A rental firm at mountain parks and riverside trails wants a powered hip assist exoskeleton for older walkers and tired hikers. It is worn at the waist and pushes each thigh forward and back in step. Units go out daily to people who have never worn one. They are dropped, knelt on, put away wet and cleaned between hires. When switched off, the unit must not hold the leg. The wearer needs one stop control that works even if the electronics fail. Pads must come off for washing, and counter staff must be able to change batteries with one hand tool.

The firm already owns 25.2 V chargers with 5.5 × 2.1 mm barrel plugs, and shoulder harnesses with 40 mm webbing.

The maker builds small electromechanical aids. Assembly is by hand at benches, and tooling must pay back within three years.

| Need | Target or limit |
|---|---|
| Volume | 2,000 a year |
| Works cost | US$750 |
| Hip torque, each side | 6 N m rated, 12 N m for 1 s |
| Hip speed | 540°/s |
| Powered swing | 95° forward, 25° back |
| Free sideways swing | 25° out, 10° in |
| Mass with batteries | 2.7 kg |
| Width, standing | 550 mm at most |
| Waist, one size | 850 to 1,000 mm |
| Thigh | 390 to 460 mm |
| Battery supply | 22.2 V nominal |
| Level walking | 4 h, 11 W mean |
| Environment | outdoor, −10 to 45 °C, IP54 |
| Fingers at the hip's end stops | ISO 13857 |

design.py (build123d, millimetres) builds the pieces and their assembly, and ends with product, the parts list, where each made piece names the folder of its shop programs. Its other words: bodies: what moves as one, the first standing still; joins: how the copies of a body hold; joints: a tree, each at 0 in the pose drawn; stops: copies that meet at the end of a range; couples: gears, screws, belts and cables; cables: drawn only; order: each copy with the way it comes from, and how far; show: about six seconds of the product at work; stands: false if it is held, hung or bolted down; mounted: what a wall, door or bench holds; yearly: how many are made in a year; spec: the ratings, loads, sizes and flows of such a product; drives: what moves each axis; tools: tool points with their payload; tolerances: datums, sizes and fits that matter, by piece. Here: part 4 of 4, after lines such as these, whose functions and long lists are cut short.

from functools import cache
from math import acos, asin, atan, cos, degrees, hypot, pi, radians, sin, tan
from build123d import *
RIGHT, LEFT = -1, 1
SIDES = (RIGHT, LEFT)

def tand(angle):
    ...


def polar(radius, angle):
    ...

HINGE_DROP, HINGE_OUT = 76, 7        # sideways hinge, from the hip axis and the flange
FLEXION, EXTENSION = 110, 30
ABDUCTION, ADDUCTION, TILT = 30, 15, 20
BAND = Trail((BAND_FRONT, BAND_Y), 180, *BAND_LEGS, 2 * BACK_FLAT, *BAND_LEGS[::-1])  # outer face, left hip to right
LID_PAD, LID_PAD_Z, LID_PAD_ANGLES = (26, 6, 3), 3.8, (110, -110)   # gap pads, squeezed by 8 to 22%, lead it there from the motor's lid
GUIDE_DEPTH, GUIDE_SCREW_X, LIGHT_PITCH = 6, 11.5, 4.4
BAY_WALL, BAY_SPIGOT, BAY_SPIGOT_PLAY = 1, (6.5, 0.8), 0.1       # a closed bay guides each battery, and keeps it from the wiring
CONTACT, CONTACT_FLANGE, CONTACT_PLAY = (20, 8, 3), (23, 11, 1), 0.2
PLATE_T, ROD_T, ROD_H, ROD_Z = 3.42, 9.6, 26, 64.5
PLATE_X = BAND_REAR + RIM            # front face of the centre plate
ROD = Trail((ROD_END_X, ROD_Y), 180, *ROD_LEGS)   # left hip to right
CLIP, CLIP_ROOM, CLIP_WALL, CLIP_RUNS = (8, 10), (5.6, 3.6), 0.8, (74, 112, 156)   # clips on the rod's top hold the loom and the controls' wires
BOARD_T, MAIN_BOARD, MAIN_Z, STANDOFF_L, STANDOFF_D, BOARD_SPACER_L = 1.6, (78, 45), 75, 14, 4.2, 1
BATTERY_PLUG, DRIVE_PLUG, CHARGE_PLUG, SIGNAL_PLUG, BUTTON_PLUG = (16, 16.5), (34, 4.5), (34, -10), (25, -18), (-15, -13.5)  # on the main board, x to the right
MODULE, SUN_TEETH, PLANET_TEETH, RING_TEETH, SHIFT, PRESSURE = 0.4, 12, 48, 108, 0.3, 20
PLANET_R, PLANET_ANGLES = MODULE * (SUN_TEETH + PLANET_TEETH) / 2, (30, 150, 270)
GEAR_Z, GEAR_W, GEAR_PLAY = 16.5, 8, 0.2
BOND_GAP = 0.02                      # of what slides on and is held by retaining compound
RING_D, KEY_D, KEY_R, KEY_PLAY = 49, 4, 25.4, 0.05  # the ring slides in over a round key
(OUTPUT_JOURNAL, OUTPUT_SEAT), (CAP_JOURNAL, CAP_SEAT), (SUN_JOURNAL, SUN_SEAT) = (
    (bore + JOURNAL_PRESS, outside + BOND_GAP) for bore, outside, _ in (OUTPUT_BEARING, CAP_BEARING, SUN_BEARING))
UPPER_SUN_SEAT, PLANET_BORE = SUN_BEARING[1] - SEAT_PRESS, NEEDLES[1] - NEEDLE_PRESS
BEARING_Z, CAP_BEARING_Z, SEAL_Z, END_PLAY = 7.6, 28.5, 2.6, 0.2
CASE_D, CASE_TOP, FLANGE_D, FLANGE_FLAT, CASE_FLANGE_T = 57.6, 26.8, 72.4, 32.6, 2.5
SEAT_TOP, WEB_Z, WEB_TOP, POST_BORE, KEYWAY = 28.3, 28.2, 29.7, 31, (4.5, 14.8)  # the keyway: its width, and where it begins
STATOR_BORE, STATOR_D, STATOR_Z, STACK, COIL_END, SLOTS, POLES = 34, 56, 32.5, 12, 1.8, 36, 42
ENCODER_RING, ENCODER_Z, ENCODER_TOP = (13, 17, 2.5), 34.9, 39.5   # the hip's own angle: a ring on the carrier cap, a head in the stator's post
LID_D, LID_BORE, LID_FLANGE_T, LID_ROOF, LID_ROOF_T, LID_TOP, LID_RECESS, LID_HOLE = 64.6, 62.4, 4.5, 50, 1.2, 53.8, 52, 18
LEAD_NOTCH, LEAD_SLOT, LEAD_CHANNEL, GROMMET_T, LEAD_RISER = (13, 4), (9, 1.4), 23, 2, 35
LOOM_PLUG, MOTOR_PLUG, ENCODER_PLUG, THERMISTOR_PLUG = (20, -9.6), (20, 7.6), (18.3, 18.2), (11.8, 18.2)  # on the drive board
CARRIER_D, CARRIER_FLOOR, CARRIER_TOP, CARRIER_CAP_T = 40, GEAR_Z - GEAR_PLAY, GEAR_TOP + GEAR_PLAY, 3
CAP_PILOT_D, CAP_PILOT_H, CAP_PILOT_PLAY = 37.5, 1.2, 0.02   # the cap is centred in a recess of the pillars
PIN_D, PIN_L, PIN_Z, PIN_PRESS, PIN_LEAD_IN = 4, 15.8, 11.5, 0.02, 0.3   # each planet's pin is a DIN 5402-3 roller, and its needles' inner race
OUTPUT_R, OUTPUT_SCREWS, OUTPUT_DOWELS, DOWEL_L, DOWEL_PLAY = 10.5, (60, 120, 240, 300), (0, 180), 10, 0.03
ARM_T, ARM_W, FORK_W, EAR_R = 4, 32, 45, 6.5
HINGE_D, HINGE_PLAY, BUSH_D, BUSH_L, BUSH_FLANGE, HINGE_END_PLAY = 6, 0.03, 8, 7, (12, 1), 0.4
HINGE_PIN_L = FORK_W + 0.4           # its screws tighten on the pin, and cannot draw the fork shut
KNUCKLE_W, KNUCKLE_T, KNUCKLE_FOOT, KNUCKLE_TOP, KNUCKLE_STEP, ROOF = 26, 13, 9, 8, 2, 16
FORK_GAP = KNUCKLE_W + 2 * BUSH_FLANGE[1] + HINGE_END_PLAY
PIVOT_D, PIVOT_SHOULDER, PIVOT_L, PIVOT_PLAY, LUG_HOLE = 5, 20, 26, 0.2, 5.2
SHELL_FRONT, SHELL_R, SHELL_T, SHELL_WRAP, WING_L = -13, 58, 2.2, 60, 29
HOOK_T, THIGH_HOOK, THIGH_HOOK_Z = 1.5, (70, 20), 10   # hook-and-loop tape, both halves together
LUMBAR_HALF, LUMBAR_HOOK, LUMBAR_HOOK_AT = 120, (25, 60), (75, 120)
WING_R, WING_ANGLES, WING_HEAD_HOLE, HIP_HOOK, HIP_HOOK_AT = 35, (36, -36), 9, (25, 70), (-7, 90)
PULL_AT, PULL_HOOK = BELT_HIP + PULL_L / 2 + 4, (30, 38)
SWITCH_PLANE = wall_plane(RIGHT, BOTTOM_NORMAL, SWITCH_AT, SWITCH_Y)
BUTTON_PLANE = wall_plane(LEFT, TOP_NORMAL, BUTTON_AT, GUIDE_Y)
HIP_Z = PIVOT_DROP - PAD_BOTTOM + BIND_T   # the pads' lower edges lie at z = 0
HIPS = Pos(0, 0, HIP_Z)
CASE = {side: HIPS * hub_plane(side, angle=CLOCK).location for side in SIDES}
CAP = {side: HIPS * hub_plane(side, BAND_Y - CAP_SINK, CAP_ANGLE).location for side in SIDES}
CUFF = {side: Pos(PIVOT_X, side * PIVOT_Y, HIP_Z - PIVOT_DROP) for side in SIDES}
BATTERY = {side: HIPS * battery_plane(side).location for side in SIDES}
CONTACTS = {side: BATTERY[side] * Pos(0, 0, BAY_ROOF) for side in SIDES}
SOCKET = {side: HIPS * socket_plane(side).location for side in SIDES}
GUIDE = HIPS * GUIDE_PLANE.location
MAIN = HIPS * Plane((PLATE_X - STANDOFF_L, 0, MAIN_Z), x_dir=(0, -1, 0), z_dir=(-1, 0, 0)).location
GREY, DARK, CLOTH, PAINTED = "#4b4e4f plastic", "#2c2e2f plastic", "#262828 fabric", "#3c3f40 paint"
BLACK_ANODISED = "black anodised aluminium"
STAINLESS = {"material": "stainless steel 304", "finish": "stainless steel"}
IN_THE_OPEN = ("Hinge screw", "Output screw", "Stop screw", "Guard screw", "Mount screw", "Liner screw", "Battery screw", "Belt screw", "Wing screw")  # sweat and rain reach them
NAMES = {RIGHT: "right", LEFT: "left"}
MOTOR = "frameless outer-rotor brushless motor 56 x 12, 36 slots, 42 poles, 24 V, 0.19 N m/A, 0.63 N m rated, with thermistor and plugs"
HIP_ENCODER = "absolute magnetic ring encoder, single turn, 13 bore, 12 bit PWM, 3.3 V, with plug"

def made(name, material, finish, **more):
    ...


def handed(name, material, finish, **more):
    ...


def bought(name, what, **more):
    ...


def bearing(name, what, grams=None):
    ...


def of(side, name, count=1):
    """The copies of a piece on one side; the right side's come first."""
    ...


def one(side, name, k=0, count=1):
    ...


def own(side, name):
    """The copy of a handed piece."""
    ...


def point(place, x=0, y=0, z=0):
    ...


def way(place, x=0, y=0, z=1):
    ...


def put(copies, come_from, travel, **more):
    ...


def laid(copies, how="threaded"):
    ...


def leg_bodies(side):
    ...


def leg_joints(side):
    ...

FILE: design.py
def leg_couples(side):
    name = NAMES[side]
    return [
        *({"follows": f"{name} planet {k + 1}", "drive": f"{name} hip", "ratio": -RING_TEETH / PLANET_TEETH,
           "between": [one(side, "Planet gear", k, 3), one(side, "Ring gear")]} for k in range(3)),
        {"follows": f"{name} rotor", "drive": f"{name} planet 1", "ratio": -PLANET_TEETH / SUN_TEETH, "between": [one(side, "Sun shaft"), one(side, "Planet gear", 0, 3)]}]


def leg_stops(side):
    name, arm, strut = NAMES[side], one(side, "Output arm"), own(side, "strut")
    front, rear = of(side, "Stop buffer", 2)[::-side]
    return [{"joint": f"{name} hip", "at": FLEXION, "between": [arm, front]}, {"joint": f"{name} hip", "at": -EXTENSION, "between": [arm, rear]},
            *({"joint": f"{name} abduction", "at": at, "between": [strut, arm]} for at in (-ADDUCTION, ABDUCTION)),
            *({"joint": f"{name} shell tilt", "at": at, "between": [one(side, "Thigh shell"), strut]} for at in (-TILT, TILT))]


def side_joins(side):
    o = lambda *args: one(side, *args)
    return [
        [o("Socket cap"), o("Charging socket"), "press"],  # a soft push fit: a hand pulls it off for charging
        *([o(a), o(b), "press"] for a, b in (("Output seal", "Gear case"), ("Output bearing inner ring", "Carrier"), ("Cap bearing inner ring", "Carrier cap"))),
        # The motor's stator and magnet ring are bonded for good; the other round seats take a medium retaining compound, which a puller breaks
        *([o(a), o(b), "glue"] for a, b in (
            ("Motor stator", "Stator seat"), ("Motor rotor", "Rotor hub"), ("Rotor hub", "Sun shaft"), ("Encoder magnet", "Rotor hub"), ("Lead grommet", "Motor lid"),
            ("Ring gear", "Gear case"), ("Output bearing outer ring", "Gear case"), ("Cap bearing outer ring", "Stator seat"),
            ("Hip encoder ring", "Carrier cap"), ("Hip encoder head", "Stator seat"), ("Heat pad", "Drive board"))),
        *([o("Sun bearing outer ring", k, 2), o(seat), how] for k, (seat, how) in enumerate((("Carrier", "glue"), ("Carrier cap", "press")))),
        *([o("Sun bearing inner ring", k, 2), o("Sun shaft"), how] for k, how in enumerate(("press", "glue"))),
        *([pin, o("Carrier"), "press"] for pin in (*of(side, "Planet pin", 3), *of(side, "Output dowel", 2))),
        *([pin, o("Carrier cap"), "glue"] for pin in of(side, "Planet pin", 3)),
        *([o("Needle bearing", k, 3), o("Planet gear", k, 3), "press"] for k in range(3)),
        *([buffer, o("Stop plate"), "glue"] for buffer in of(side, "Stop buffer", 2)),
        *([bushing, own(side, "strut"), "press"] for bushing in of(side, "Hinge bushing", 2)),
        [o("Battery pack"), o("Battery case"), "glue"],  # by its foot only
        [o("Battery lid"), o("Battery case"), "weld"], [o("Hip cap"), own(side, "arm shell"), "weld"],  # ultrasonically, on a ridge that melts flat
        [o("Heat spreader"), o("Hip cap"), "glue"], *([pad, o("Heat spreader"), "glue"] for pad in of(side, "Lid pad", 2)),
        *([insert, o("Battery bay"), "press"] for insert in of(side, "Battery insert", 2)),  # with a hot tip
        [o("Battery contact"), o("Battery bay"), "glue"], [o("Battery bay"), "Rear cover-1", "glue"],
        *([clip, "Waist rod-1", "glue"] for clip in of(side, "Cable clip", 3)), [o("Nose gasket"), own(side, "hip bracket"), "glue"],
        [o("Seam gasket"), "Rear cover-1", "glue"], [o("Board spacer"), "Main board-1", "glue"],
        [o("Bay gasket"), o("Battery case"), "glue"], [own(side, "sealing tape"), own(side, "arm liner"), "glue"],
        [o("Rear sealing tape"), "Rear liner-1", "glue"], [o("Joint sealing tape"), "Rear liner-1", "glue"],
        [o("Thigh pad tape"), o("Thigh shell"), "glue"], [o("Thigh pad tape"), o("Thigh pad"), "sew"],
        [o("Hip pad tape"), "Belt lining-1", "sew"], [o("Hip pad tape"), o("Hip pad"), "glue"],
        [o("Lumbar pad tape"), "Belt lining-1", "sew"], [o("Lumbar pad tape"), "Lumbar pad-1", "glue"],
        *([o("Pull tab tape"), layer, "sew"] for layer in ("Waist belt-1", own(side, "pull tab"))),
        *([o(part), o("Thigh pad"), "sew"] for part in ("Pad lining", "Pad binding")),
        [o("Wing stiffener"), "Waist belt-1", "glue"],  # then a seam round the plate closes its pocket
        # Straps are sewn shut on themselves round wings and bars; a strap's free end is only pinched by its ladder lock
        *([o("Anchor strap"), o(holder), "sew"] for holder in ("Thigh shell", "Thigh buckle", "Strap adjuster")),
        [o("Thigh strap"), o("Thigh buckle"), "sew"],
        [o("Elastic band"), "Waist belt-1", "sew"], [own(side, "pull tab"), o("Elastic band"), "sew"], [own(side, "tab binding"), own(side, "pull tab"), "sew"]]


def drive_order(side):
    """The carrier is built with its gears and bearings, and slides into the case; no press passes through balls."""
    o, out, inward = lambda *args: one(side, *args), (0, side, 0), (0, -side, 0)
    rings = lambda name, *args: [o(f"{name} outer ring", *args), o(f"{name} inner ring", *args)]
    name = NAMES[side]
    return [
        *({"group": f"{name} planet {k + 1}", "steps": [{"put": [o("Planet gear", k, 3)]}, put(o("Needle bearing", k, 3), out, 12)]} for k in range(3)),
        {"group": f"{name} carrier cap", "steps": [{"put": [o("Carrier cap")]}, put(rings("Sun bearing", 1, 2), inward, 10)]},
        {"group": f"{name} rotor", "steps": [{"put": [o("Motor rotor")]}, put(o("Rotor hub"), out, 25)]},
        {"group": f"{name} sun", "steps": [{"put": [o("Sun shaft")]}, put(rings("Sun bearing", 0, 2), inward, 10)]},
        {"group": f"{name} carrier", "steps": [
            {"put": [o("Carrier")]}, put(of(side, "Planet pin", 3), out, 20), put(of(side, "Output dowel", 2), inward, 12), put(rings("Output bearing"), inward, 25),
            put(f"@{name} sun", out, 20), put([f"@{name} planet {k + 1}" for k in range(3)], out, 35), put(f"@{name} carrier cap", out, 28),
            put(of(side, "Carrier screw", 3), out, 30), put(rings("Cap bearing"), out, 22)]},
        {"group": f"{name} drive", "steps": [
            {"put": [o("Gear case")]}, put(o("Output seal"), out, 30), put(o("Ring key"), out, 15), put(o("Ring gear"), out, 15), put(f"@{name} carrier", out, 35),
            put(o("Stator seat"), out, 28), put([o("Hip encoder head"), o("Hip encoder ring")], out, 18), put(o("Motor stator"), out, 20),
            put(f"@{name} rotor", out, 22), put(o("Encoder magnet"), out, 8), put(o("Motor lid"), out, 25), put(of(side, "Lid screw", 6), inward, 35),
            put(o("Lead grommet"), way(CASE[side], 1, 0, 0), 10), put(o("Heat pad"), out, 8), put(o("Drive board"), out, 8), put(of(side, "Drive board screw", 3), out, 10)]},
        put(f"@{name} drive", out, 30), put(of(side, "Mount screw", 6), inward, 15)]


def cover_order(side):
    o, out, inward, name = lambda *args: one(side, *args), (0, side, 0), (0, -side, 0), NAMES[side]
    controls = [put("Power and stop switch-1", way(SWITCH_PLANE.location), 16)] if side == RIGHT else [
        {"group": "indicator", "steps": [{"put": ["Light guide-1"]}, put("Indicator board-1", way(GUIDE, z=-1), 6), put(["Indicator screw-1", "Indicator screw-2"], way(GUIDE, z=-1), 10)]},
        put("@indicator", way(GUIDE), 14), put("Mode button-1", way(BUTTON_PLANE.location), 15)]
    return [
        put(o("Nose gasket"), inward, 10),
        {"group": f"{name} liner", "steps": [{"put": [own(side, "arm liner")]}, put(own(side, "sealing tape"), out, 8)]},
        put(f"@{name} liner", inward, 30), put(of(side, "Liner screw", 2), inward, 10),
        {"group": f"{name} spreader", "steps": [
            {"put": [o("Heat spreader")]}, *(put(pad, way(CAP[side], *polar(-1, angle), 0), 8) for pad, angle in zip(of(side, "Lid pad", 2), LID_PAD_ANGLES))]},
        {"group": f"{name} cap", "steps": [{"put": [o("Hip cap")]}, put(f"@{name} spreader", inward, 22)]},
        {"group": f"{name} arm shell", "steps": [{"put": [own(side, "arm shell")]}, put(f"@{name} cap", out, 8), *controls]},
        put(f"@{name} arm shell", out, 70), put(of(side, "Arm shell screw", 3), inward, 50), put(o("Barrel screw"), inward, 15),
        {"group": f"{name} stop", "steps": [{"put": [o("Stop plate")]}, put(of(side, "Stop buffer", 2), inward, 8)]},
        put(of(side, "Stop bush", 2), inward, 10), put(f"@{name} stop", inward, 12), put(of(side, "Stop screw", 2), inward, 20)]


def leg_order(side):
    o, out, inward, name = lambda *args: one(side, *args), (0, side, 0), (0, -side, 0), NAMES[side]
    return [
        put(o("Output arm"), inward, 20), put(of(side, "Output screw", 4), inward, 15), put(o("Stop guard"), inward, 15), put(of(side, "Guard screw", 2), inward, 15),
        {"group": f"{name} strut", "steps": [{"put": [own(side, "strut")]}, *(put(o("Hinge bushing", k, 2), (end, 0, 0), 12) for k, end in enumerate(SIDES))]},
        put(f"@{name} strut", out, 25), put(o("Hinge pin"), (1, 0, 0), 50),
        *(put(o(part, k, 2), (end, 0, 0), 12) for part in ("Hinge washer", "Hinge screw") for k, end in enumerate(SIDES)),
        put(o("Thigh shell"), (-1, 0, 0), 25), put(o("Pivot screw"), out, 30),
        put([o("Thigh buckle"), o("Strap adjuster")], (-1, 0, 0), 20), laid(o("Anchor strap")), put(o("Thigh pad tape"), (-1, 0, 0), 20),
        {"group": f"{name} pad", "steps": [{"put": [o("Thigh pad")]}, put(o("Pad lining"), (-1, 0, 0), 60), laid(o("Pad binding"), "wound")]}, put(f"@{name} pad", (-1, 0, 0), 60),
        laid(o("Thigh strap"))]


def wing_order(side):
    """What is sewn on one side of the belt."""
    o, out, inward = lambda *args: one(side, *args), (0, side, 0), (0, -side, 0)
    return [put(of(side, "Wing spacer", 2), out, 10), put(o("Hip pad tape"), inward, 10), put(o("Lumbar pad tape"), (1, 0, 0), 20),
            *(put(copy, out, 110) for copy in (o("Elastic band"), o("Pull tab tape"), own(side, "pull tab"))), laid(own(side, "tab binding"), "wound")]


def both(name, count=1):
    return [*of(RIGHT, name, count), *of(LEFT, name, count)]


def numbered(name, count):
    return [f"{name}-{k + 1}" for k in range(count)]


def cable(d, finish, *corners):
    """Straight runs between corners, each bent at 3.3 diameters. No cable crosses a joint."""
    corners = [Vector(corner) for corner in corners]
    ways = [(b - a).normalized() for a, b in zip(corners, corners[1:])]
    through = [(corners[0], ways[0])]
    for corner, before, after in zip(corners[1:], ways, ways[1:]):
        reach = 3.3 * d * tand(before.get_angle(after) / 2)
        through += [(corner - before * reach, before), (corner + after * reach, after)]
    through.append((corners[-1], ways[-1]))
    return {"d": d, "finish": finish, "through": [["frame", [round(v, 2) for v in at], [round(v, 3) for v in heading]] for at, heading in through]}


def wires(d, colours, corners, terminals=None):
    """Wires side by side from a plug on the main board; terminals: the step from one to the next at the far end."""
    ways, beside, steps = [(b - a).normalized() for a, b in zip(map(Vector, corners), map(Vector, corners[1:]))], Vector(0, d + 0.05, 0), []
    for before, after in zip([ways[0], *ways], [*ways, ways[-1]]):
        steps.append(beside - before * beside.dot(before + after) / before.dot(before + after))
        beside = steps[-1] - after * steps[-1].dot(after)
    if terminals:
        steps[-1] = Vector(terminals) * (1 if beside.dot(Vector(terminals)) > 0 else -1)
    return [cable(d, f"{colour} rubber", *[Vector(corner) + step * (k - (len(colours) - 1) / 2) for corner, step in zip(corners, steps)]) for k, colour in enumerate(colours)]


def in_band(side, ways, offset, z):
    """Points inside the band, by their way from the middle of the back and their depth behind its outer face."""
    return [BAND.at(BAND.length / 2 - side * run, offset, HIP_Z + z) for run in ways]


def over_plug(side, plug, *heights):
    return [point(MAIN, -side * abs(plug[0]), plug[1], BOARD_T + height) for height in heights]


def over_rod(side, run, offset, z):
    return ROD.at(ROD.length / 2 - side * run, offset, HIP_Z + z)


def at(side, x, y, z):
    return point(HIPS, x, side * y, z)


CLIP_Z = ROD_Z + ROD_H / 2 + CLIP_WALL + CLIP_ROOM[1] / 2


def through_clips(side, offset):
    """Along the rod's top, in front of the battery's bay."""
    return [over_rod(side, run, offset, CLIP_Z) for run in (CLIP_RUNS[0] - 8, CLIP_RUNS[1] + 9, CLIP_RUNS[1] + 18, CLIP_RUNS[-1] + 10)]


def side_cables(side):
    """The battery's and the socket's leads each hang in a loop behind the main board, so that they are plugged in with the rear cover laid beside it."""
    case, board_top, channel = CASE[side], LID_TOP + BOARD_T, SEAT_TOP + 0.65
    loom_z, over_board, contact = MAIN_Z + DRIVE_PLUG[1], board_top + 2.8, [point(CONTACTS[side], -run, 0, 2.1) for run in (25, CONTACT[0] / 2)]

    def lead(d, colour, y, start, *ends):
        """Out of the drive by its channel, up beside the lid, and over the board's edge to a plug."""
        return cable(d, f"{colour} rubber", *(point(case, *corner) for corner in (*start, (LEAD_RISER, y, channel), (LEAD_RISER, y, 38), *ends)))
    winding = lambda y: [(STATOR_D / 2 - 3.5, y, channel)]
    to_pin = lambda y: ((LEAD_RISER - 1, y - 1, 47), (LEAD_RISER - 1, y - 1, board_top + 1.2), (27, y, board_top + 1.2), (MOTOR_PLUG[0] + 3, y, board_top + 1.2))
    to_plug = lambda y, plug: ((LEAD_RISER - 1, y, over_board), (plug[0] + 5, plug[1] - 1, over_board), (plug[0] + 1, plug[1], board_top + 1.6))
    keyway = [(KEYWAY[1] + 0.8, 0, ENCODER_Z), (KEYWAY[1] + 0.8, 0, WEB_TOP + 0.5), (LEAD_CHANNEL + 0.5, 0, WEB_TOP + 0.5), (LEAD_CHANNEL + 4, 0, channel)]
    return [
        *wires(1.7, ("red", "black")[::side], [*over_plug(side, BATTERY_PLUG, 9, 20.9), at(side, -153.5, 16, 57), at(side, -153.5, 31, 57),
                                              at(side, -153.5, 43, 98.3), at(side, -141, 43, 98.3), *contact]),
        *wires(1.1, ("black", "red"), [*over_plug(side, CHARGE_PLUG, 6, 16), at(side, -148.6, 5, 65), at(side, -148.6, 5, 75), at(side, -148.6, 39, 75),
                                       *in_band(side, range(50, 141, 18), 3.5, 75), *in_band(side, [154], 4.5, 72), point(SOCKET[side], z=-22), point(SOCKET[side], z=-13)]),
        cable(3.2, "black rubber", at(side, -134.3, DRIVE_PLUG[0] + 3, loom_z), at(side, -134.3, 42, loom_z), over_rod(side, 53, 1, CLIP_Z), *through_clips(side, 1)[1:],
              at(side, -77, 200, loom_z), at(side, -58, 205, 68), point(case, 54, -14, 30), point(case, 36.8, -6, 30), point(case, 36.8, -6, over_board),
              point(case, LOOM_PLUG[0] + 3, LOOM_PLUG[1], over_board)),
        *(lead(1.2, colour, y, winding(y), *to_pin(MOTOR_PLUG[1] + pin)) for colour, y, pin in (("yellow", 1.2, -1), ("green", 2.5, 1), ("blue", 3.8, 3))),
        lead(0.8, "grey", 0, keyway, *to_plug(0, ENCODER_PLUG)), lead(0.8, "white", -1.2, winding(-1.2), *to_plug(-1.2, THERMISTOR_PLUG))]


def control_wires(side, plug, lane, colours, part, pitch, *corners):
    """Up behind the main board, over the loom, through the rod's clips in the first or second lane, and along the arm's outer wall."""
    offset, high, behind = -1.1 - 0.9 * lane, 84 + 2.8 * lane, PLATE_X - STANDOFF_L - BOARD_T - 12.6
    way_out = [at(side, behind, abs(plug[0]), high), at(side, behind, 45, high), over_rod(side, 46, offset, high), over_rod(side, 55, offset, high)]
    arm = [over_rod(side, 180, offset - 8 - lane, CLIP_Z + 2 * lane), *in_band(side, (243, 265), 3.5, 56.3 + 3 * lane)]
    return wires(0.8, colours, [*over_plug(side, plug, 4.3, 12.6), *way_out, *through_clips(side, offset), *arm, *(point(part, *corner) for corner in corners)], way(part, pitch, 0, 0))


SWITCH, BUTTON = HIPS * SWITCH_PLANE.location, HIPS * BUTTON_PLANE.location


def stride(right, left, seconds):
    """One step: each leg's cuff tips with the thigh."""
    return {"move": {"right hip": right, "left hip": left, "right shell tilt": right / 10, "left shell tilt": left / 10}, "seconds": seconds}


product = {
    "name": "Hip assist exoskeleton",
    "yearly": 2000,
    "pieces": {
        **made("Rear cover", "PC-ABS", GREY), **made("Rear liner", "PC-ABS", DARK), **handed("arm shell", "PC-ABS", GREY),
        **handed("arm liner", "PC-ABS", GREY), **made("Hip cap", "PC-ABS", GREY), **made("Battery case", "PC-ABS V0", DARK), **made("Battery lid", "PC-ABS V0", DARK),
        **made("Light guide", "PC", "clear"), **made("Battery bay", "PC-ABS V0", DARK), **made("Stop guard", "PA6-GF30", DARK),
        **made("Heat spreader", "aluminium 1050-H14", BLACK_ANODISED), **made("Nose gasket", "foam", "black rubber"),
        **made("Seam gasket", "foam", "#3a3c3d rubber"), **made("Bay gasket", "foam", "black rubber"), **made("Lead grommet", "silicone", "black rubber"),
        **made("Centre plate", "aluminium 6061-T6", "aluminium"), **made("Waist rod", "aluminium 6063-T6", "aluminium"),
        **handed("hip bracket", "aluminium 7075-T6", BLACK_ANODISED),
        **made("Gear case", "aluminium 6061-T6", BLACK_ANODISED), **made("Stator seat", "aluminium 6061-T6", "aluminium"),
        **made("Motor lid", "aluminium 6061-T6", BLACK_ANODISED), **made("Rotor hub", "aluminium 6061-T6", "aluminium"),
        **made("Carrier", "aluminium 7075-T6", "aluminium"), **made("Carrier cap", "aluminium 7075-T6", "aluminium"),
        **made("Sun shaft", "case-hardening steel 16MnCr5", "steel"), **made("Planet gear", "case-hardening steel 16MnCr5", "steel"),
        **made("Ring gear", "alloy steel 42CrMo4", "steel"), **made("Stop plate", "aluminium 6061-T6", "#1c1d1e paint"),
        **made("Stop bush", "stainless steel 303", "stainless steel"), **made("Stop buffer", "rubber NBR", "black rubber"),
        **made("Output arm", "aluminium 7075-T6", "#1c1d1e paint"), **made("Hinge pin", "stainless steel 420", "stainless steel"),
        **handed("strut", "aluminium 6061-T6", PAINTED), **made("Thigh shell", "PA6-GF30", GREY),
        **made("Thigh pad", "foam", CLOTH), **made("Pad lining", "fabric", CLOTH), **made("Thigh strap", "fabric", CLOTH), **made("Anchor strap", "fabric", CLOTH),
        **made("Waist belt", "fabric", CLOTH), **made("Belt lining", "foam", CLOTH), **made("Lumbar pad", "foam", CLOTH),
        **made("Belt stiffener", "aluminium 5052-H32", "aluminium"), **made("Elastic band", "fabric", CLOTH), **handed("pull tab", "fabric", CLOTH),
        **made("Waist strap", "fabric", CLOTH), **made("Cinch strap", "fabric", CLOTH), **made("Back handle", "fabric", CLOTH), **made("Harness loop", "fabric", CLOTH),
        **made("Wing stiffener", "G10 laminate", DARK), **made("Hip pad", "foam", CLOTH),
        **{name: {"bought": "woven nylon binding tape, cut to length", "material": "fabric", "finish": "#1b1c1c fabric", "grams": grams}
           for name, grams in (("Belt binding", 10), ("Pad binding", 2.5), ("Right tab binding", 0.6), ("Left tab binding", 0.6))},
        **{f"{name} tape": {"bought": f"hook-and-loop tape {min(size)} x {max(size)}, both halves", "material": "fabric", "finish": CLOTH, "grams": round(size[0] * size[1] / 1600, 1)}
           for name, size in (("Thigh pad", THIGH_HOOK), ("Hip pad", HIP_HOOK), ("Lumbar pad", LUMBAR_HOOK), ("Pull tab", PULL_HOOK))},
        **made("Main board", "FR4", "green"), **made("Drive board", "FR4", "green"), **made("Indicator board", "FR4", "green"),
        **bought("Motor stator", MOTOR, material="copper", finish="copper", grams=134), **bought("Motor rotor", MOTOR, material="steel", finish="steel", grams=46),
        **bought("Hip encoder ring", HIP_ENCODER, material="steel", finish="steel", grams=1.2), **bought("Hip encoder head", HIP_ENCODER, material="PBT-GF30", finish=DARK, grams=3),
        **bought("Heat pad", "thermal gap pad 10 x 10 x 3, 6 W/m K", material="silicone", finish="#8a8f96 rubber", grams=0.9),
        **bought("Lid pad", "thermal gap pad 26 x 6 x 3, 6 W/m K, one face glass cloth", material="silicone", finish="#8a8f96 rubber", grams=1.4),
        **bought("Cable clip", "self-adhesive cable clip 8 x 10", material="PA6", finish=DARK, grams=0.2),
        **bearing("Output bearing", "ball bearing 6806-2Z C3, 30 x 42 x 7", (9, 16)), **bearing("Cap bearing", "BEARING 6803"), **bearing("Sun bearing", "BEARING 684"),
        **bought("Needle bearing", "drawn cup needle bearing HK0408, 4 x 8 x 8", material="bearing steel 100Cr6", finish="steel", grams=1.6),
        **bought("Output seal", "radial shaft seal 30 x 37 x 4, NBR", material="rubber NBR", finish="black rubber", grams=2),
        **bought("Encoder magnet", "diametrically magnetised disc magnet 6 x 2.5, N35H, nickel plated", material="NdFeB", finish="chrome", grams=0.5),
        **bought("Planet pin", "hardened and ground pin, needle roller DIN 5402-3 NRB 4 x 15.8 G2, 0/-0.002, 60 HRC", material="bearing steel 100Cr6", finish="steel", grams=1.6),
        **bought("Ring key", "ISO2338 4x8"), **bought("Output dowel", "ISO2338 4x10", **STAINLESS),
        **bought("Hinge bushing", "flanged bronze bushing 6 x 8 x 8, flange 12 x 1", material="phosphor bronze", finish="bronze", grams=2),
        **bought("Pivot screw", "shoulder screw 5 x 20, M4, with locking patch", **STAINLESS, grams=5,
                 threads=[{"male": True, "d": 4, "pitch": 0.7, "from": [0, 0, -PIVOT_SHOULDER], "to": [0, 0, -PIVOT_L]}]),
        **bought("Battery pack", "lithium polymer battery 6S 22.2 V 1.1 Ah, 10 C, with protection board, balancer and thermistor", material="ABS", finish="#27407a plastic", grams=142),
        **bought("Battery contact", "flanged spring battery connector, 4 pins at 4 mm, 30 V 5 A a pin", material="PA6", finish=DARK, grams=2),
        **bought("Power and stop switch", "sealed snap-in rocker switch 15 x 10, 30 V 3 A, power and emergency stop", material="PA6", finish=DARK, grams=2),
        **bought("Mode button", "sealed snap-in push button 8 mm, 24 V 50 mA", material="PA6", finish=DARK, grams=1.5),
        **bought("Charging socket", "JACK 5.5x2.1"), **bought("Socket nut", "ISO4035 M8x1"),
        **bought("Socket cap", "dust cap for a 5.5 x 2.1 socket", material="silicone", finish="#3a3c3d rubber", grams=1),
        **bought("Thigh buckle", "slide buckle for 40 mm webbing", material="acetal (POM)", finish=GREY, grams=12),
        **bought("Strap adjuster", "ladder lock for 40 mm webbing", material="acetal (POM)", finish=DARK, grams=3),
        **bought("Waist buckle", "side-release buckle for 40 mm webbing, adjustable at both ends", material="acetal (POM)", finish=DARK, grams=21),
        **bought("Board standoff", "STANDOFF M3x14"), **bought("Hinge washer", "ISO7089 M4", **STAINLESS),
        **bought("Battery insert", "INSERT M3x5"),
        **bought("Barrel screw", "countersunk tapping screw ISO 7050 2.2 x 9.5, A2", **STAINLESS, grams=0.2,
                 threads=[{"male": True, "d": 2.2, "pitch": -0.8, "from": [0, 0, -1.1], "to": [0, 0, -9.5]}]),
        **{f"{name} sealing tape": {"bought": "self-adhesive closed-cell EPDM sponge tape 2 x 1", "material": "foam", "finish": "black rubber", "grams": grams}
           for name, grams in (("Rear", 0.09), ("Joint", 0.016), ("Right", 0.13), ("Left", 0.13))},
        **bought("Belt spacer", "round spacer 3.2 x 6 x 3", material="aluminium 6061-T6", finish="aluminium", grams=0.2),
        **bought("Board spacer", "self-adhesive round spacer 3.2 x 6 x 1", material="phenolic laminate", finish=DARK, grams=0.03),
        **bought("Wing spacer", "round spacer 4.3 x 8 x 6, anodised", material="aluminium 6061-T6", finish="aluminium", grams=0.6),
        # Every screw into metal carries a nylon locking patch; no liquid thread lock, which would crack the PC-ABS
        **{name: {"bought": what, **(STAINLESS if name in IN_THE_OPEN else {})} for what, names in {
            "ISO10642 M4x10": ("Plate screw", "Bracket screw", "Output screw"), "ISO10642 M4x16": ("Stop screw",), "ISO10642 M3x10": ("Mount screw",),
            "ISO10642 M3x8": ("Carrier screw", "Guard screw"), "ISO7380 M4x12": ("Wing screw",), "ISO7380 M3x6": ("Liner screw",), "ISO7380 M3x8": ("Main board screw", "Battery screw"),
            "ISO7380 M2.5x5": ("Drive board screw",), "ISO7380 M4x8": ("Hinge screw",), "ISO7380 M3x14": ("Belt screw",), "ISO4762 M2.5x8": ("Lid screw",),
            "TAPPING 2.9x9.5": ("Arm shell screw", "Rear cover screw"), "TAPPING 2.9x19": ("Rear frame screw",), "TAPPING 2.2x6.5": ("Indicator screw",)}.items() for name in names}},
    "bodies": {"frame": [], **leg_bodies(RIGHT), **leg_bodies(LEFT)},
    "joins": [
        *side_joins(RIGHT), *side_joins(LEFT), ["Board standoff-1", "Centre plate-1", "press"],
        ["Power and stop switch-1", "Right arm shell-1", "snap"], ["Mode button-1", "Left arm shell-1", "snap"], ["Light guide-1", "Left arm shell-1", "glue"],
        *([part, "Waist belt-1", "sew"] for part in ("Belt lining-1", "Belt binding-1", "Back handle-1", "Waist strap-1", "Cinch strap-1")),
        ["Harness loop-1", "Back handle-1", "sew"]],
    "joints": [*leg_joints(RIGHT), *leg_joints(LEFT)],
    "couples": [*leg_couples(RIGHT), *leg_couples(LEFT)],
    "stops": [*leg_stops(RIGHT), *leg_stops(LEFT)],
    # 0.63 N m x 10 x 0.95 gives 6 N m at 3.3 A, for about 13 W in the copper, or 7 W over a gait that peaks there. The heat leaves outward, by lid pads,
    # spreader and cap, from the black case to the shell, and along the rod: 0.41 W/K in all while walking. The case rises by 18 K on stairs, and by 32 K
    # at a steady 6 N m; the plastic guard keeps the skin off its metal. 12 N m takes 6.6 A, for a second. Unloaded, 22.2 V turns the hip at 550 degrees a second
    "drives": [{"joint": f"{NAMES[side]} hip", "by": [one(side, "Motor stator"), one(side, "Motor rotor")], "rated": 6, "peak": 12, "speed": 540, "brake": False} for side in SIDES],
    "tools": [{"on": one(side, "Thigh shell"), "at": point(CUFF[side], SHELL_FRONT), "payload_kg": 1.2} for side in SIDES],
    # Supply rails
    #   VBAT   22.2 V (18 to 25.2) from two protected 6S packs, each through its contact, a red and a black lead, a 10 A plug, an 8 A fuse and a transistor.
    #          The processor turns on the fuller pack's, which then conducts both ways; the other pack waits behind its transistor's diode.
    #          Each drive is held to 4 A from the rail, so one pack alone bears both
    #   VBUS   VBAT behind the main board's P-channel switch, whose gate the power and stop switch works directly; it rises in about 3 ms.
    #          Braking current flows back into the pack in use. Braking fades out above 25.2 V; the suppressors take only spikes
    #   RUN    the stop's second channel: the same switch holds this line low, and when it opens each bridge's DRVOFF pin lets go of its motor,
    #          whatever the transistor and the processors do
    #   charge 25.2 V, 0.55 A: each socket through its thin pair, a fuse, a switching current limiter and a diode to its own pack
    #   5 V    0.5 A, step-down on the main board: indicator lights; 3.3 V, 0.15 A: processor, inertial sensor, CAN; each drive board steps down its own 3.3 V
    # Loads and inputs
    #   each hip motor, 3.3 A rated and 6.6 A at peak: 8 A three-phase bridge on its drive board, by the yellow, green and blue leads and a 6.5 A plug
    #   each winding's thermistor: its drive board, by the white pair
    #   each rotor's encoder: on the underside of the drive board, over the magnet
    #   each hip's absolute encoder: 3.3 V, ground and signal by the grey lead to its drive board, so the angle is known at power-on in any posture
    #   each drive board: VBUS, ground, RUN and the CAN pair in the black loom
    #   power and stop switch and mode button: a pair each to the main board; indicator board: 5 V, data and ground. There is no brake and no fan
    "cables": [
        *side_cables(RIGHT), *side_cables(LEFT),
        *control_wires(RIGHT, SIGNAL_PLUG, 0, ("grey", "black"), SWITCH, 5, (38, 0, -20), (0, 0, -20), (0, 0, -13)),
        *control_wires(LEFT, SIGNAL_PLUG, 0, ("red", "grey", "black"), GUIDE, 1, (28, 0, -26), (0, 0, -19), (0, 0, -GUIDE_DEPTH - BOARD_T - 3)),
        *control_wires(LEFT, BUTTON_PLUG, 1, ("grey", "black"), BUTTON, 3.6, (14, 3, -27), (0, 0, -19), (0, 0, -12))],
    "order": [
        {"group": "centre plate", "steps": [{"put": ["Centre plate-1"]}, put("Board standoff-1", (1, 0, 0), 20)]},
        {"put": ["Waist rod-1"]}, put("@centre plate", (1, 0, 0), 25), put(both("Plate screw"), (1, 0, 0), 15), put(both("Cable clip", 3), (0, 0, 1), 10),
        *(step for side in SIDES for step in (put(own(side, "hip bracket"), (0, -side, 0), 10), put(of(side, "Bracket screw", 3), (0, -side, 0), 15), *drive_order(side))),
        {"group": "main board", "steps": [{"put": ["Main board-1"]}, put(both("Board spacer"), (1, 0, 0), 5)]},
        put("@main board", (-1, 0, 0), 10), put(numbered("Main board screw", 3), (-1, 0, 0), 12),
        *cover_order(RIGHT), *cover_order(LEFT),
        {"group": "rear liner", "steps": [{"put": ["Rear liner-1"]}, put(both("Rear sealing tape"), (-1, 0, 0), 10),
                                       *(put(one(side, "Joint sealing tape"), (0, side, 0), 5) for side in SIDES)]},
        put("@rear liner", (1, 0, 0), 40),
        *({"group": f"{NAMES[side]} bay", "steps": [
            {"put": [one(side, "Battery bay")]}, put(of(side, "Battery insert", 2), way(BATTERY[side], z=-1), 10), put(one(side, "Battery contact"), way(BATTERY[side], z=-1), 55)]}
          for side in SIDES),
        {"group": "rear cover", "steps": [
            {"put": ["Rear cover-1"]}, {"put": ["@right bay", "@left bay"], "path": [[0, 0, BAY_SPIGOT[1] + 0.1], [60, 0, 0]]},
            put(both("Charging socket"), way(SOCKET[RIGHT]), 18), put(both("Socket nut"), way(SOCKET[RIGHT], z=-1), 15), put(both("Seam gasket"), (1, 0, 0), 10)]},
        put("@rear cover", (-1, 0, 0), 80), put([*both("Rear frame screw"), *both("Rear cover screw")], (1, 0, 0), 40), put(both("Socket cap"), way(SOCKET[RIGHT]), 8),
        *leg_order(RIGHT), *leg_order(LEFT),
        {"group": "belt", "steps": [
            {"put": ["Waist belt-1"]}, *(put(one(side, "Wing stiffener"), (0, -side, 0), 15) for side in SIDES), put("Belt lining-1", (0, 0, 1), 180),
            laid("Belt binding-1", "wound"), put("Back handle-1", (-1, 0, 0), 20), put("Harness loop-1", (-1, 0, 0), 20),
            *wing_order(RIGHT), *wing_order(LEFT), put("Waist buckle-1", (1, 0, 0), 20), laid(["Waist strap-1", "Cinch strap-1"])]},
        put("@belt", (0, 0, 1), 200), put(numbered("Belt spacer", 4), (1, 0, 0), 15), put("Belt stiffener-1", (1, 0, 0), 20), put(numbered("Belt screw", 4), (1, 0, 0), 20),
        *(put(of(side, *part), (0, -side, 0), 25) for side in SIDES for part in (("Wing screw", 2), ("Hip pad",))), put("Lumbar pad-1", (1, 0, 0), 40),
        *({"group": f"{NAMES[side]} battery", "steps": [
            {"put": [one(side, "Battery case")]}, *(put(one(side, part), way(BATTERY[side]), 55) for part in ("Battery pack", "Battery lid", "Bay gasket"))]} for side in SIDES),
        put(["@right battery", "@left battery"], way(BATTERY[RIGHT], z=-1), 55), put(both("Battery screw", 2), way(BATTERY[RIGHT], z=-1), 18)],
    "show": [
        stride(35, -20, 0.7), stride(-20, 35, 0.9), stride(35, -20, 0.9), stride(-10, 80, 1), stride(80, -10, 1.1), stride(0, 0, 0.7),
        {"move": {"right abduction": 20, "left abduction": 20}, "seconds": 0.6}, {"move": {"right abduction": 0, "left abduction": 0}, "seconds": 0.6}],
    "tolerances": {
        "Gear case": {"general": "ISO 2768-mK", "datums": [[RING_D / 2 + 4, 0, CASE_TOP], [OUTPUT_SEAT / 2, 0, BEARING_Z + 3]],
                      "features": [{"at": [OUTPUT_SEAT / 2, 0, BEARING_Z + 3], "size": "js6", "ra": 0.8}, {"at": [-RING_D / 2, 0, GEAR_Z + 4], "size": "H7", "position": 0.02}]},
        "Carrier": {"general": "ISO 2768-mK", "datums": [[0, 8, 0], [OUTPUT_JOURNAL / 2, 0, BEARING_Z + 3]],
                    "features": [{"at": [OUTPUT_JOURNAL / 2, 0, BEARING_Z + 3], "size": "js6", "ra": 0.8},
                                 {"at": [0, CAP_PILOT_D / 2, CARRIER_TOP + 0.4], "size": "H7", "position": 0.02},
                                 *({"at": [*polar(PLANET_R, angle), CARRIER_FLOOR - 2], "size": "js7", "position": 0.03} for angle in PLANET_ANGLES),
                                 *({"at": [*polar(OUTPUT_R, angle), 3], "size": "js7", "position": 0.02} for angle in OUTPUT_DOWELS)]},
        "Carrier cap": {"general": "ISO 2768-mK", "datums": [[8, 0, CARRIER_TOP], [(CAP_PILOT_D - CAP_PILOT_PLAY) / 2, 0, CARRIER_TOP + 1.5]],
                        "features": [{"at": [(CAP_PILOT_D - CAP_PILOT_PLAY) / 2, 0, CARRIER_TOP + 1.5], "size": "js7"},
                                     *({"at": [d / 2, 0, z + 2], "size": "js6", "position": 0.02, "ra": 0.8} for d, z in ((CAP_JOURNAL, CAP_BEARING_Z), (UPPER_SUN_SEAT, CARRIER_TOP))),
                                     *({"at": [*polar(PLANET_R, angle), CARRIER_TOP + 1.5], "size": "H9", "position": 0.03} for angle in PLANET_ANGLES)]},
        "Planet gear": {"general": "ISO 2768-mK", "datums": [[PLANET_BORE / 2, 0, GEAR_W / 2], [6, 0, 0]],
                        "features": [{"at": [PLANET_BORE / 2, 0, GEAR_W / 2], "size": "js6", "ra": 0.4}]},
        "Output arm": {"general": "ISO 2768-mK", "datums": [[0, 0, 0], [OUTPUT_R + (PIN_D + DOWEL_PLAY) / 2, 0, -2]],
                       "features": [{"at": [*polar(OUTPUT_R, angle), -2], "size": "H7", "position": 0.02} for angle in OUTPUT_DOWELS]
                       + [{"at": [end * width / 2, 5 - HINGE_DROP, HINGE_OUT], "place": 0.05} for end in SIDES for width in (FORK_W, FORK_GAP)]},
        "Hinge pin": {"general": "ISO 2768-mK", "datums": [[2.4, 0, 0], [(HINGE_D - HINGE_PLAY) / 2, 0, HINGE_PIN_L / 2]], "features": [{"at": [2.4, 0, HINGE_PIN_L], "place": 0.1}]},
        **{own(side, "strut")[:-2]: {"general": "ISO 2768-mK", "datums": [[-KNUCKLE_W / 2, 0, 5.5], [0, 0, (BUSH_D - PIN_PRESS) / 2]],
                                     "features": [{"at": [KNUCKLE_W / 2, 0, 5.5], "place": 0.1}]} for side in SIDES},
        "Stator seat": {"general": "ISO 2768-mK", "datums": [[-RING_D / 2 - 2, 0, CASE_TOP], [(RING_D - BOND_GAP) / 2, 0, CASE_TOP - 0.8]],
                        "features": [{"at": [CAP_SEAT / 2, 0, CAP_BEARING_Z + 2], "size": "js6", "position": 0.02, "ra": 0.8},
                                     {"at": [(RING_D - BOND_GAP) / 2, 0, CASE_TOP - 0.8], "size": "js6"}]}},
    "stands": False,
    "mounted": ["Waist belt-1"],  # it is worn: the wearer's waist holds the belt, and the thighs the cuffs
    # Level walking with pushes of 3 N m takes 2 x 1.7 W in the copper, 5 W of work and 2 W in the boards: 10.4 W, or 4.4 hours from 46 of the packs' 49 Wh.
    # Pushes of 6 N m, as on stairs, take 27 W and empty them in 1.7 hours. The foam seals keep out splashes only
    "spec": {"grams": 2700, "volts": 22.2, "watts": 11, "run_hours": 4, "celsius": [-10, 45], "ip": 54, "use": "worn, outdoor"},
}
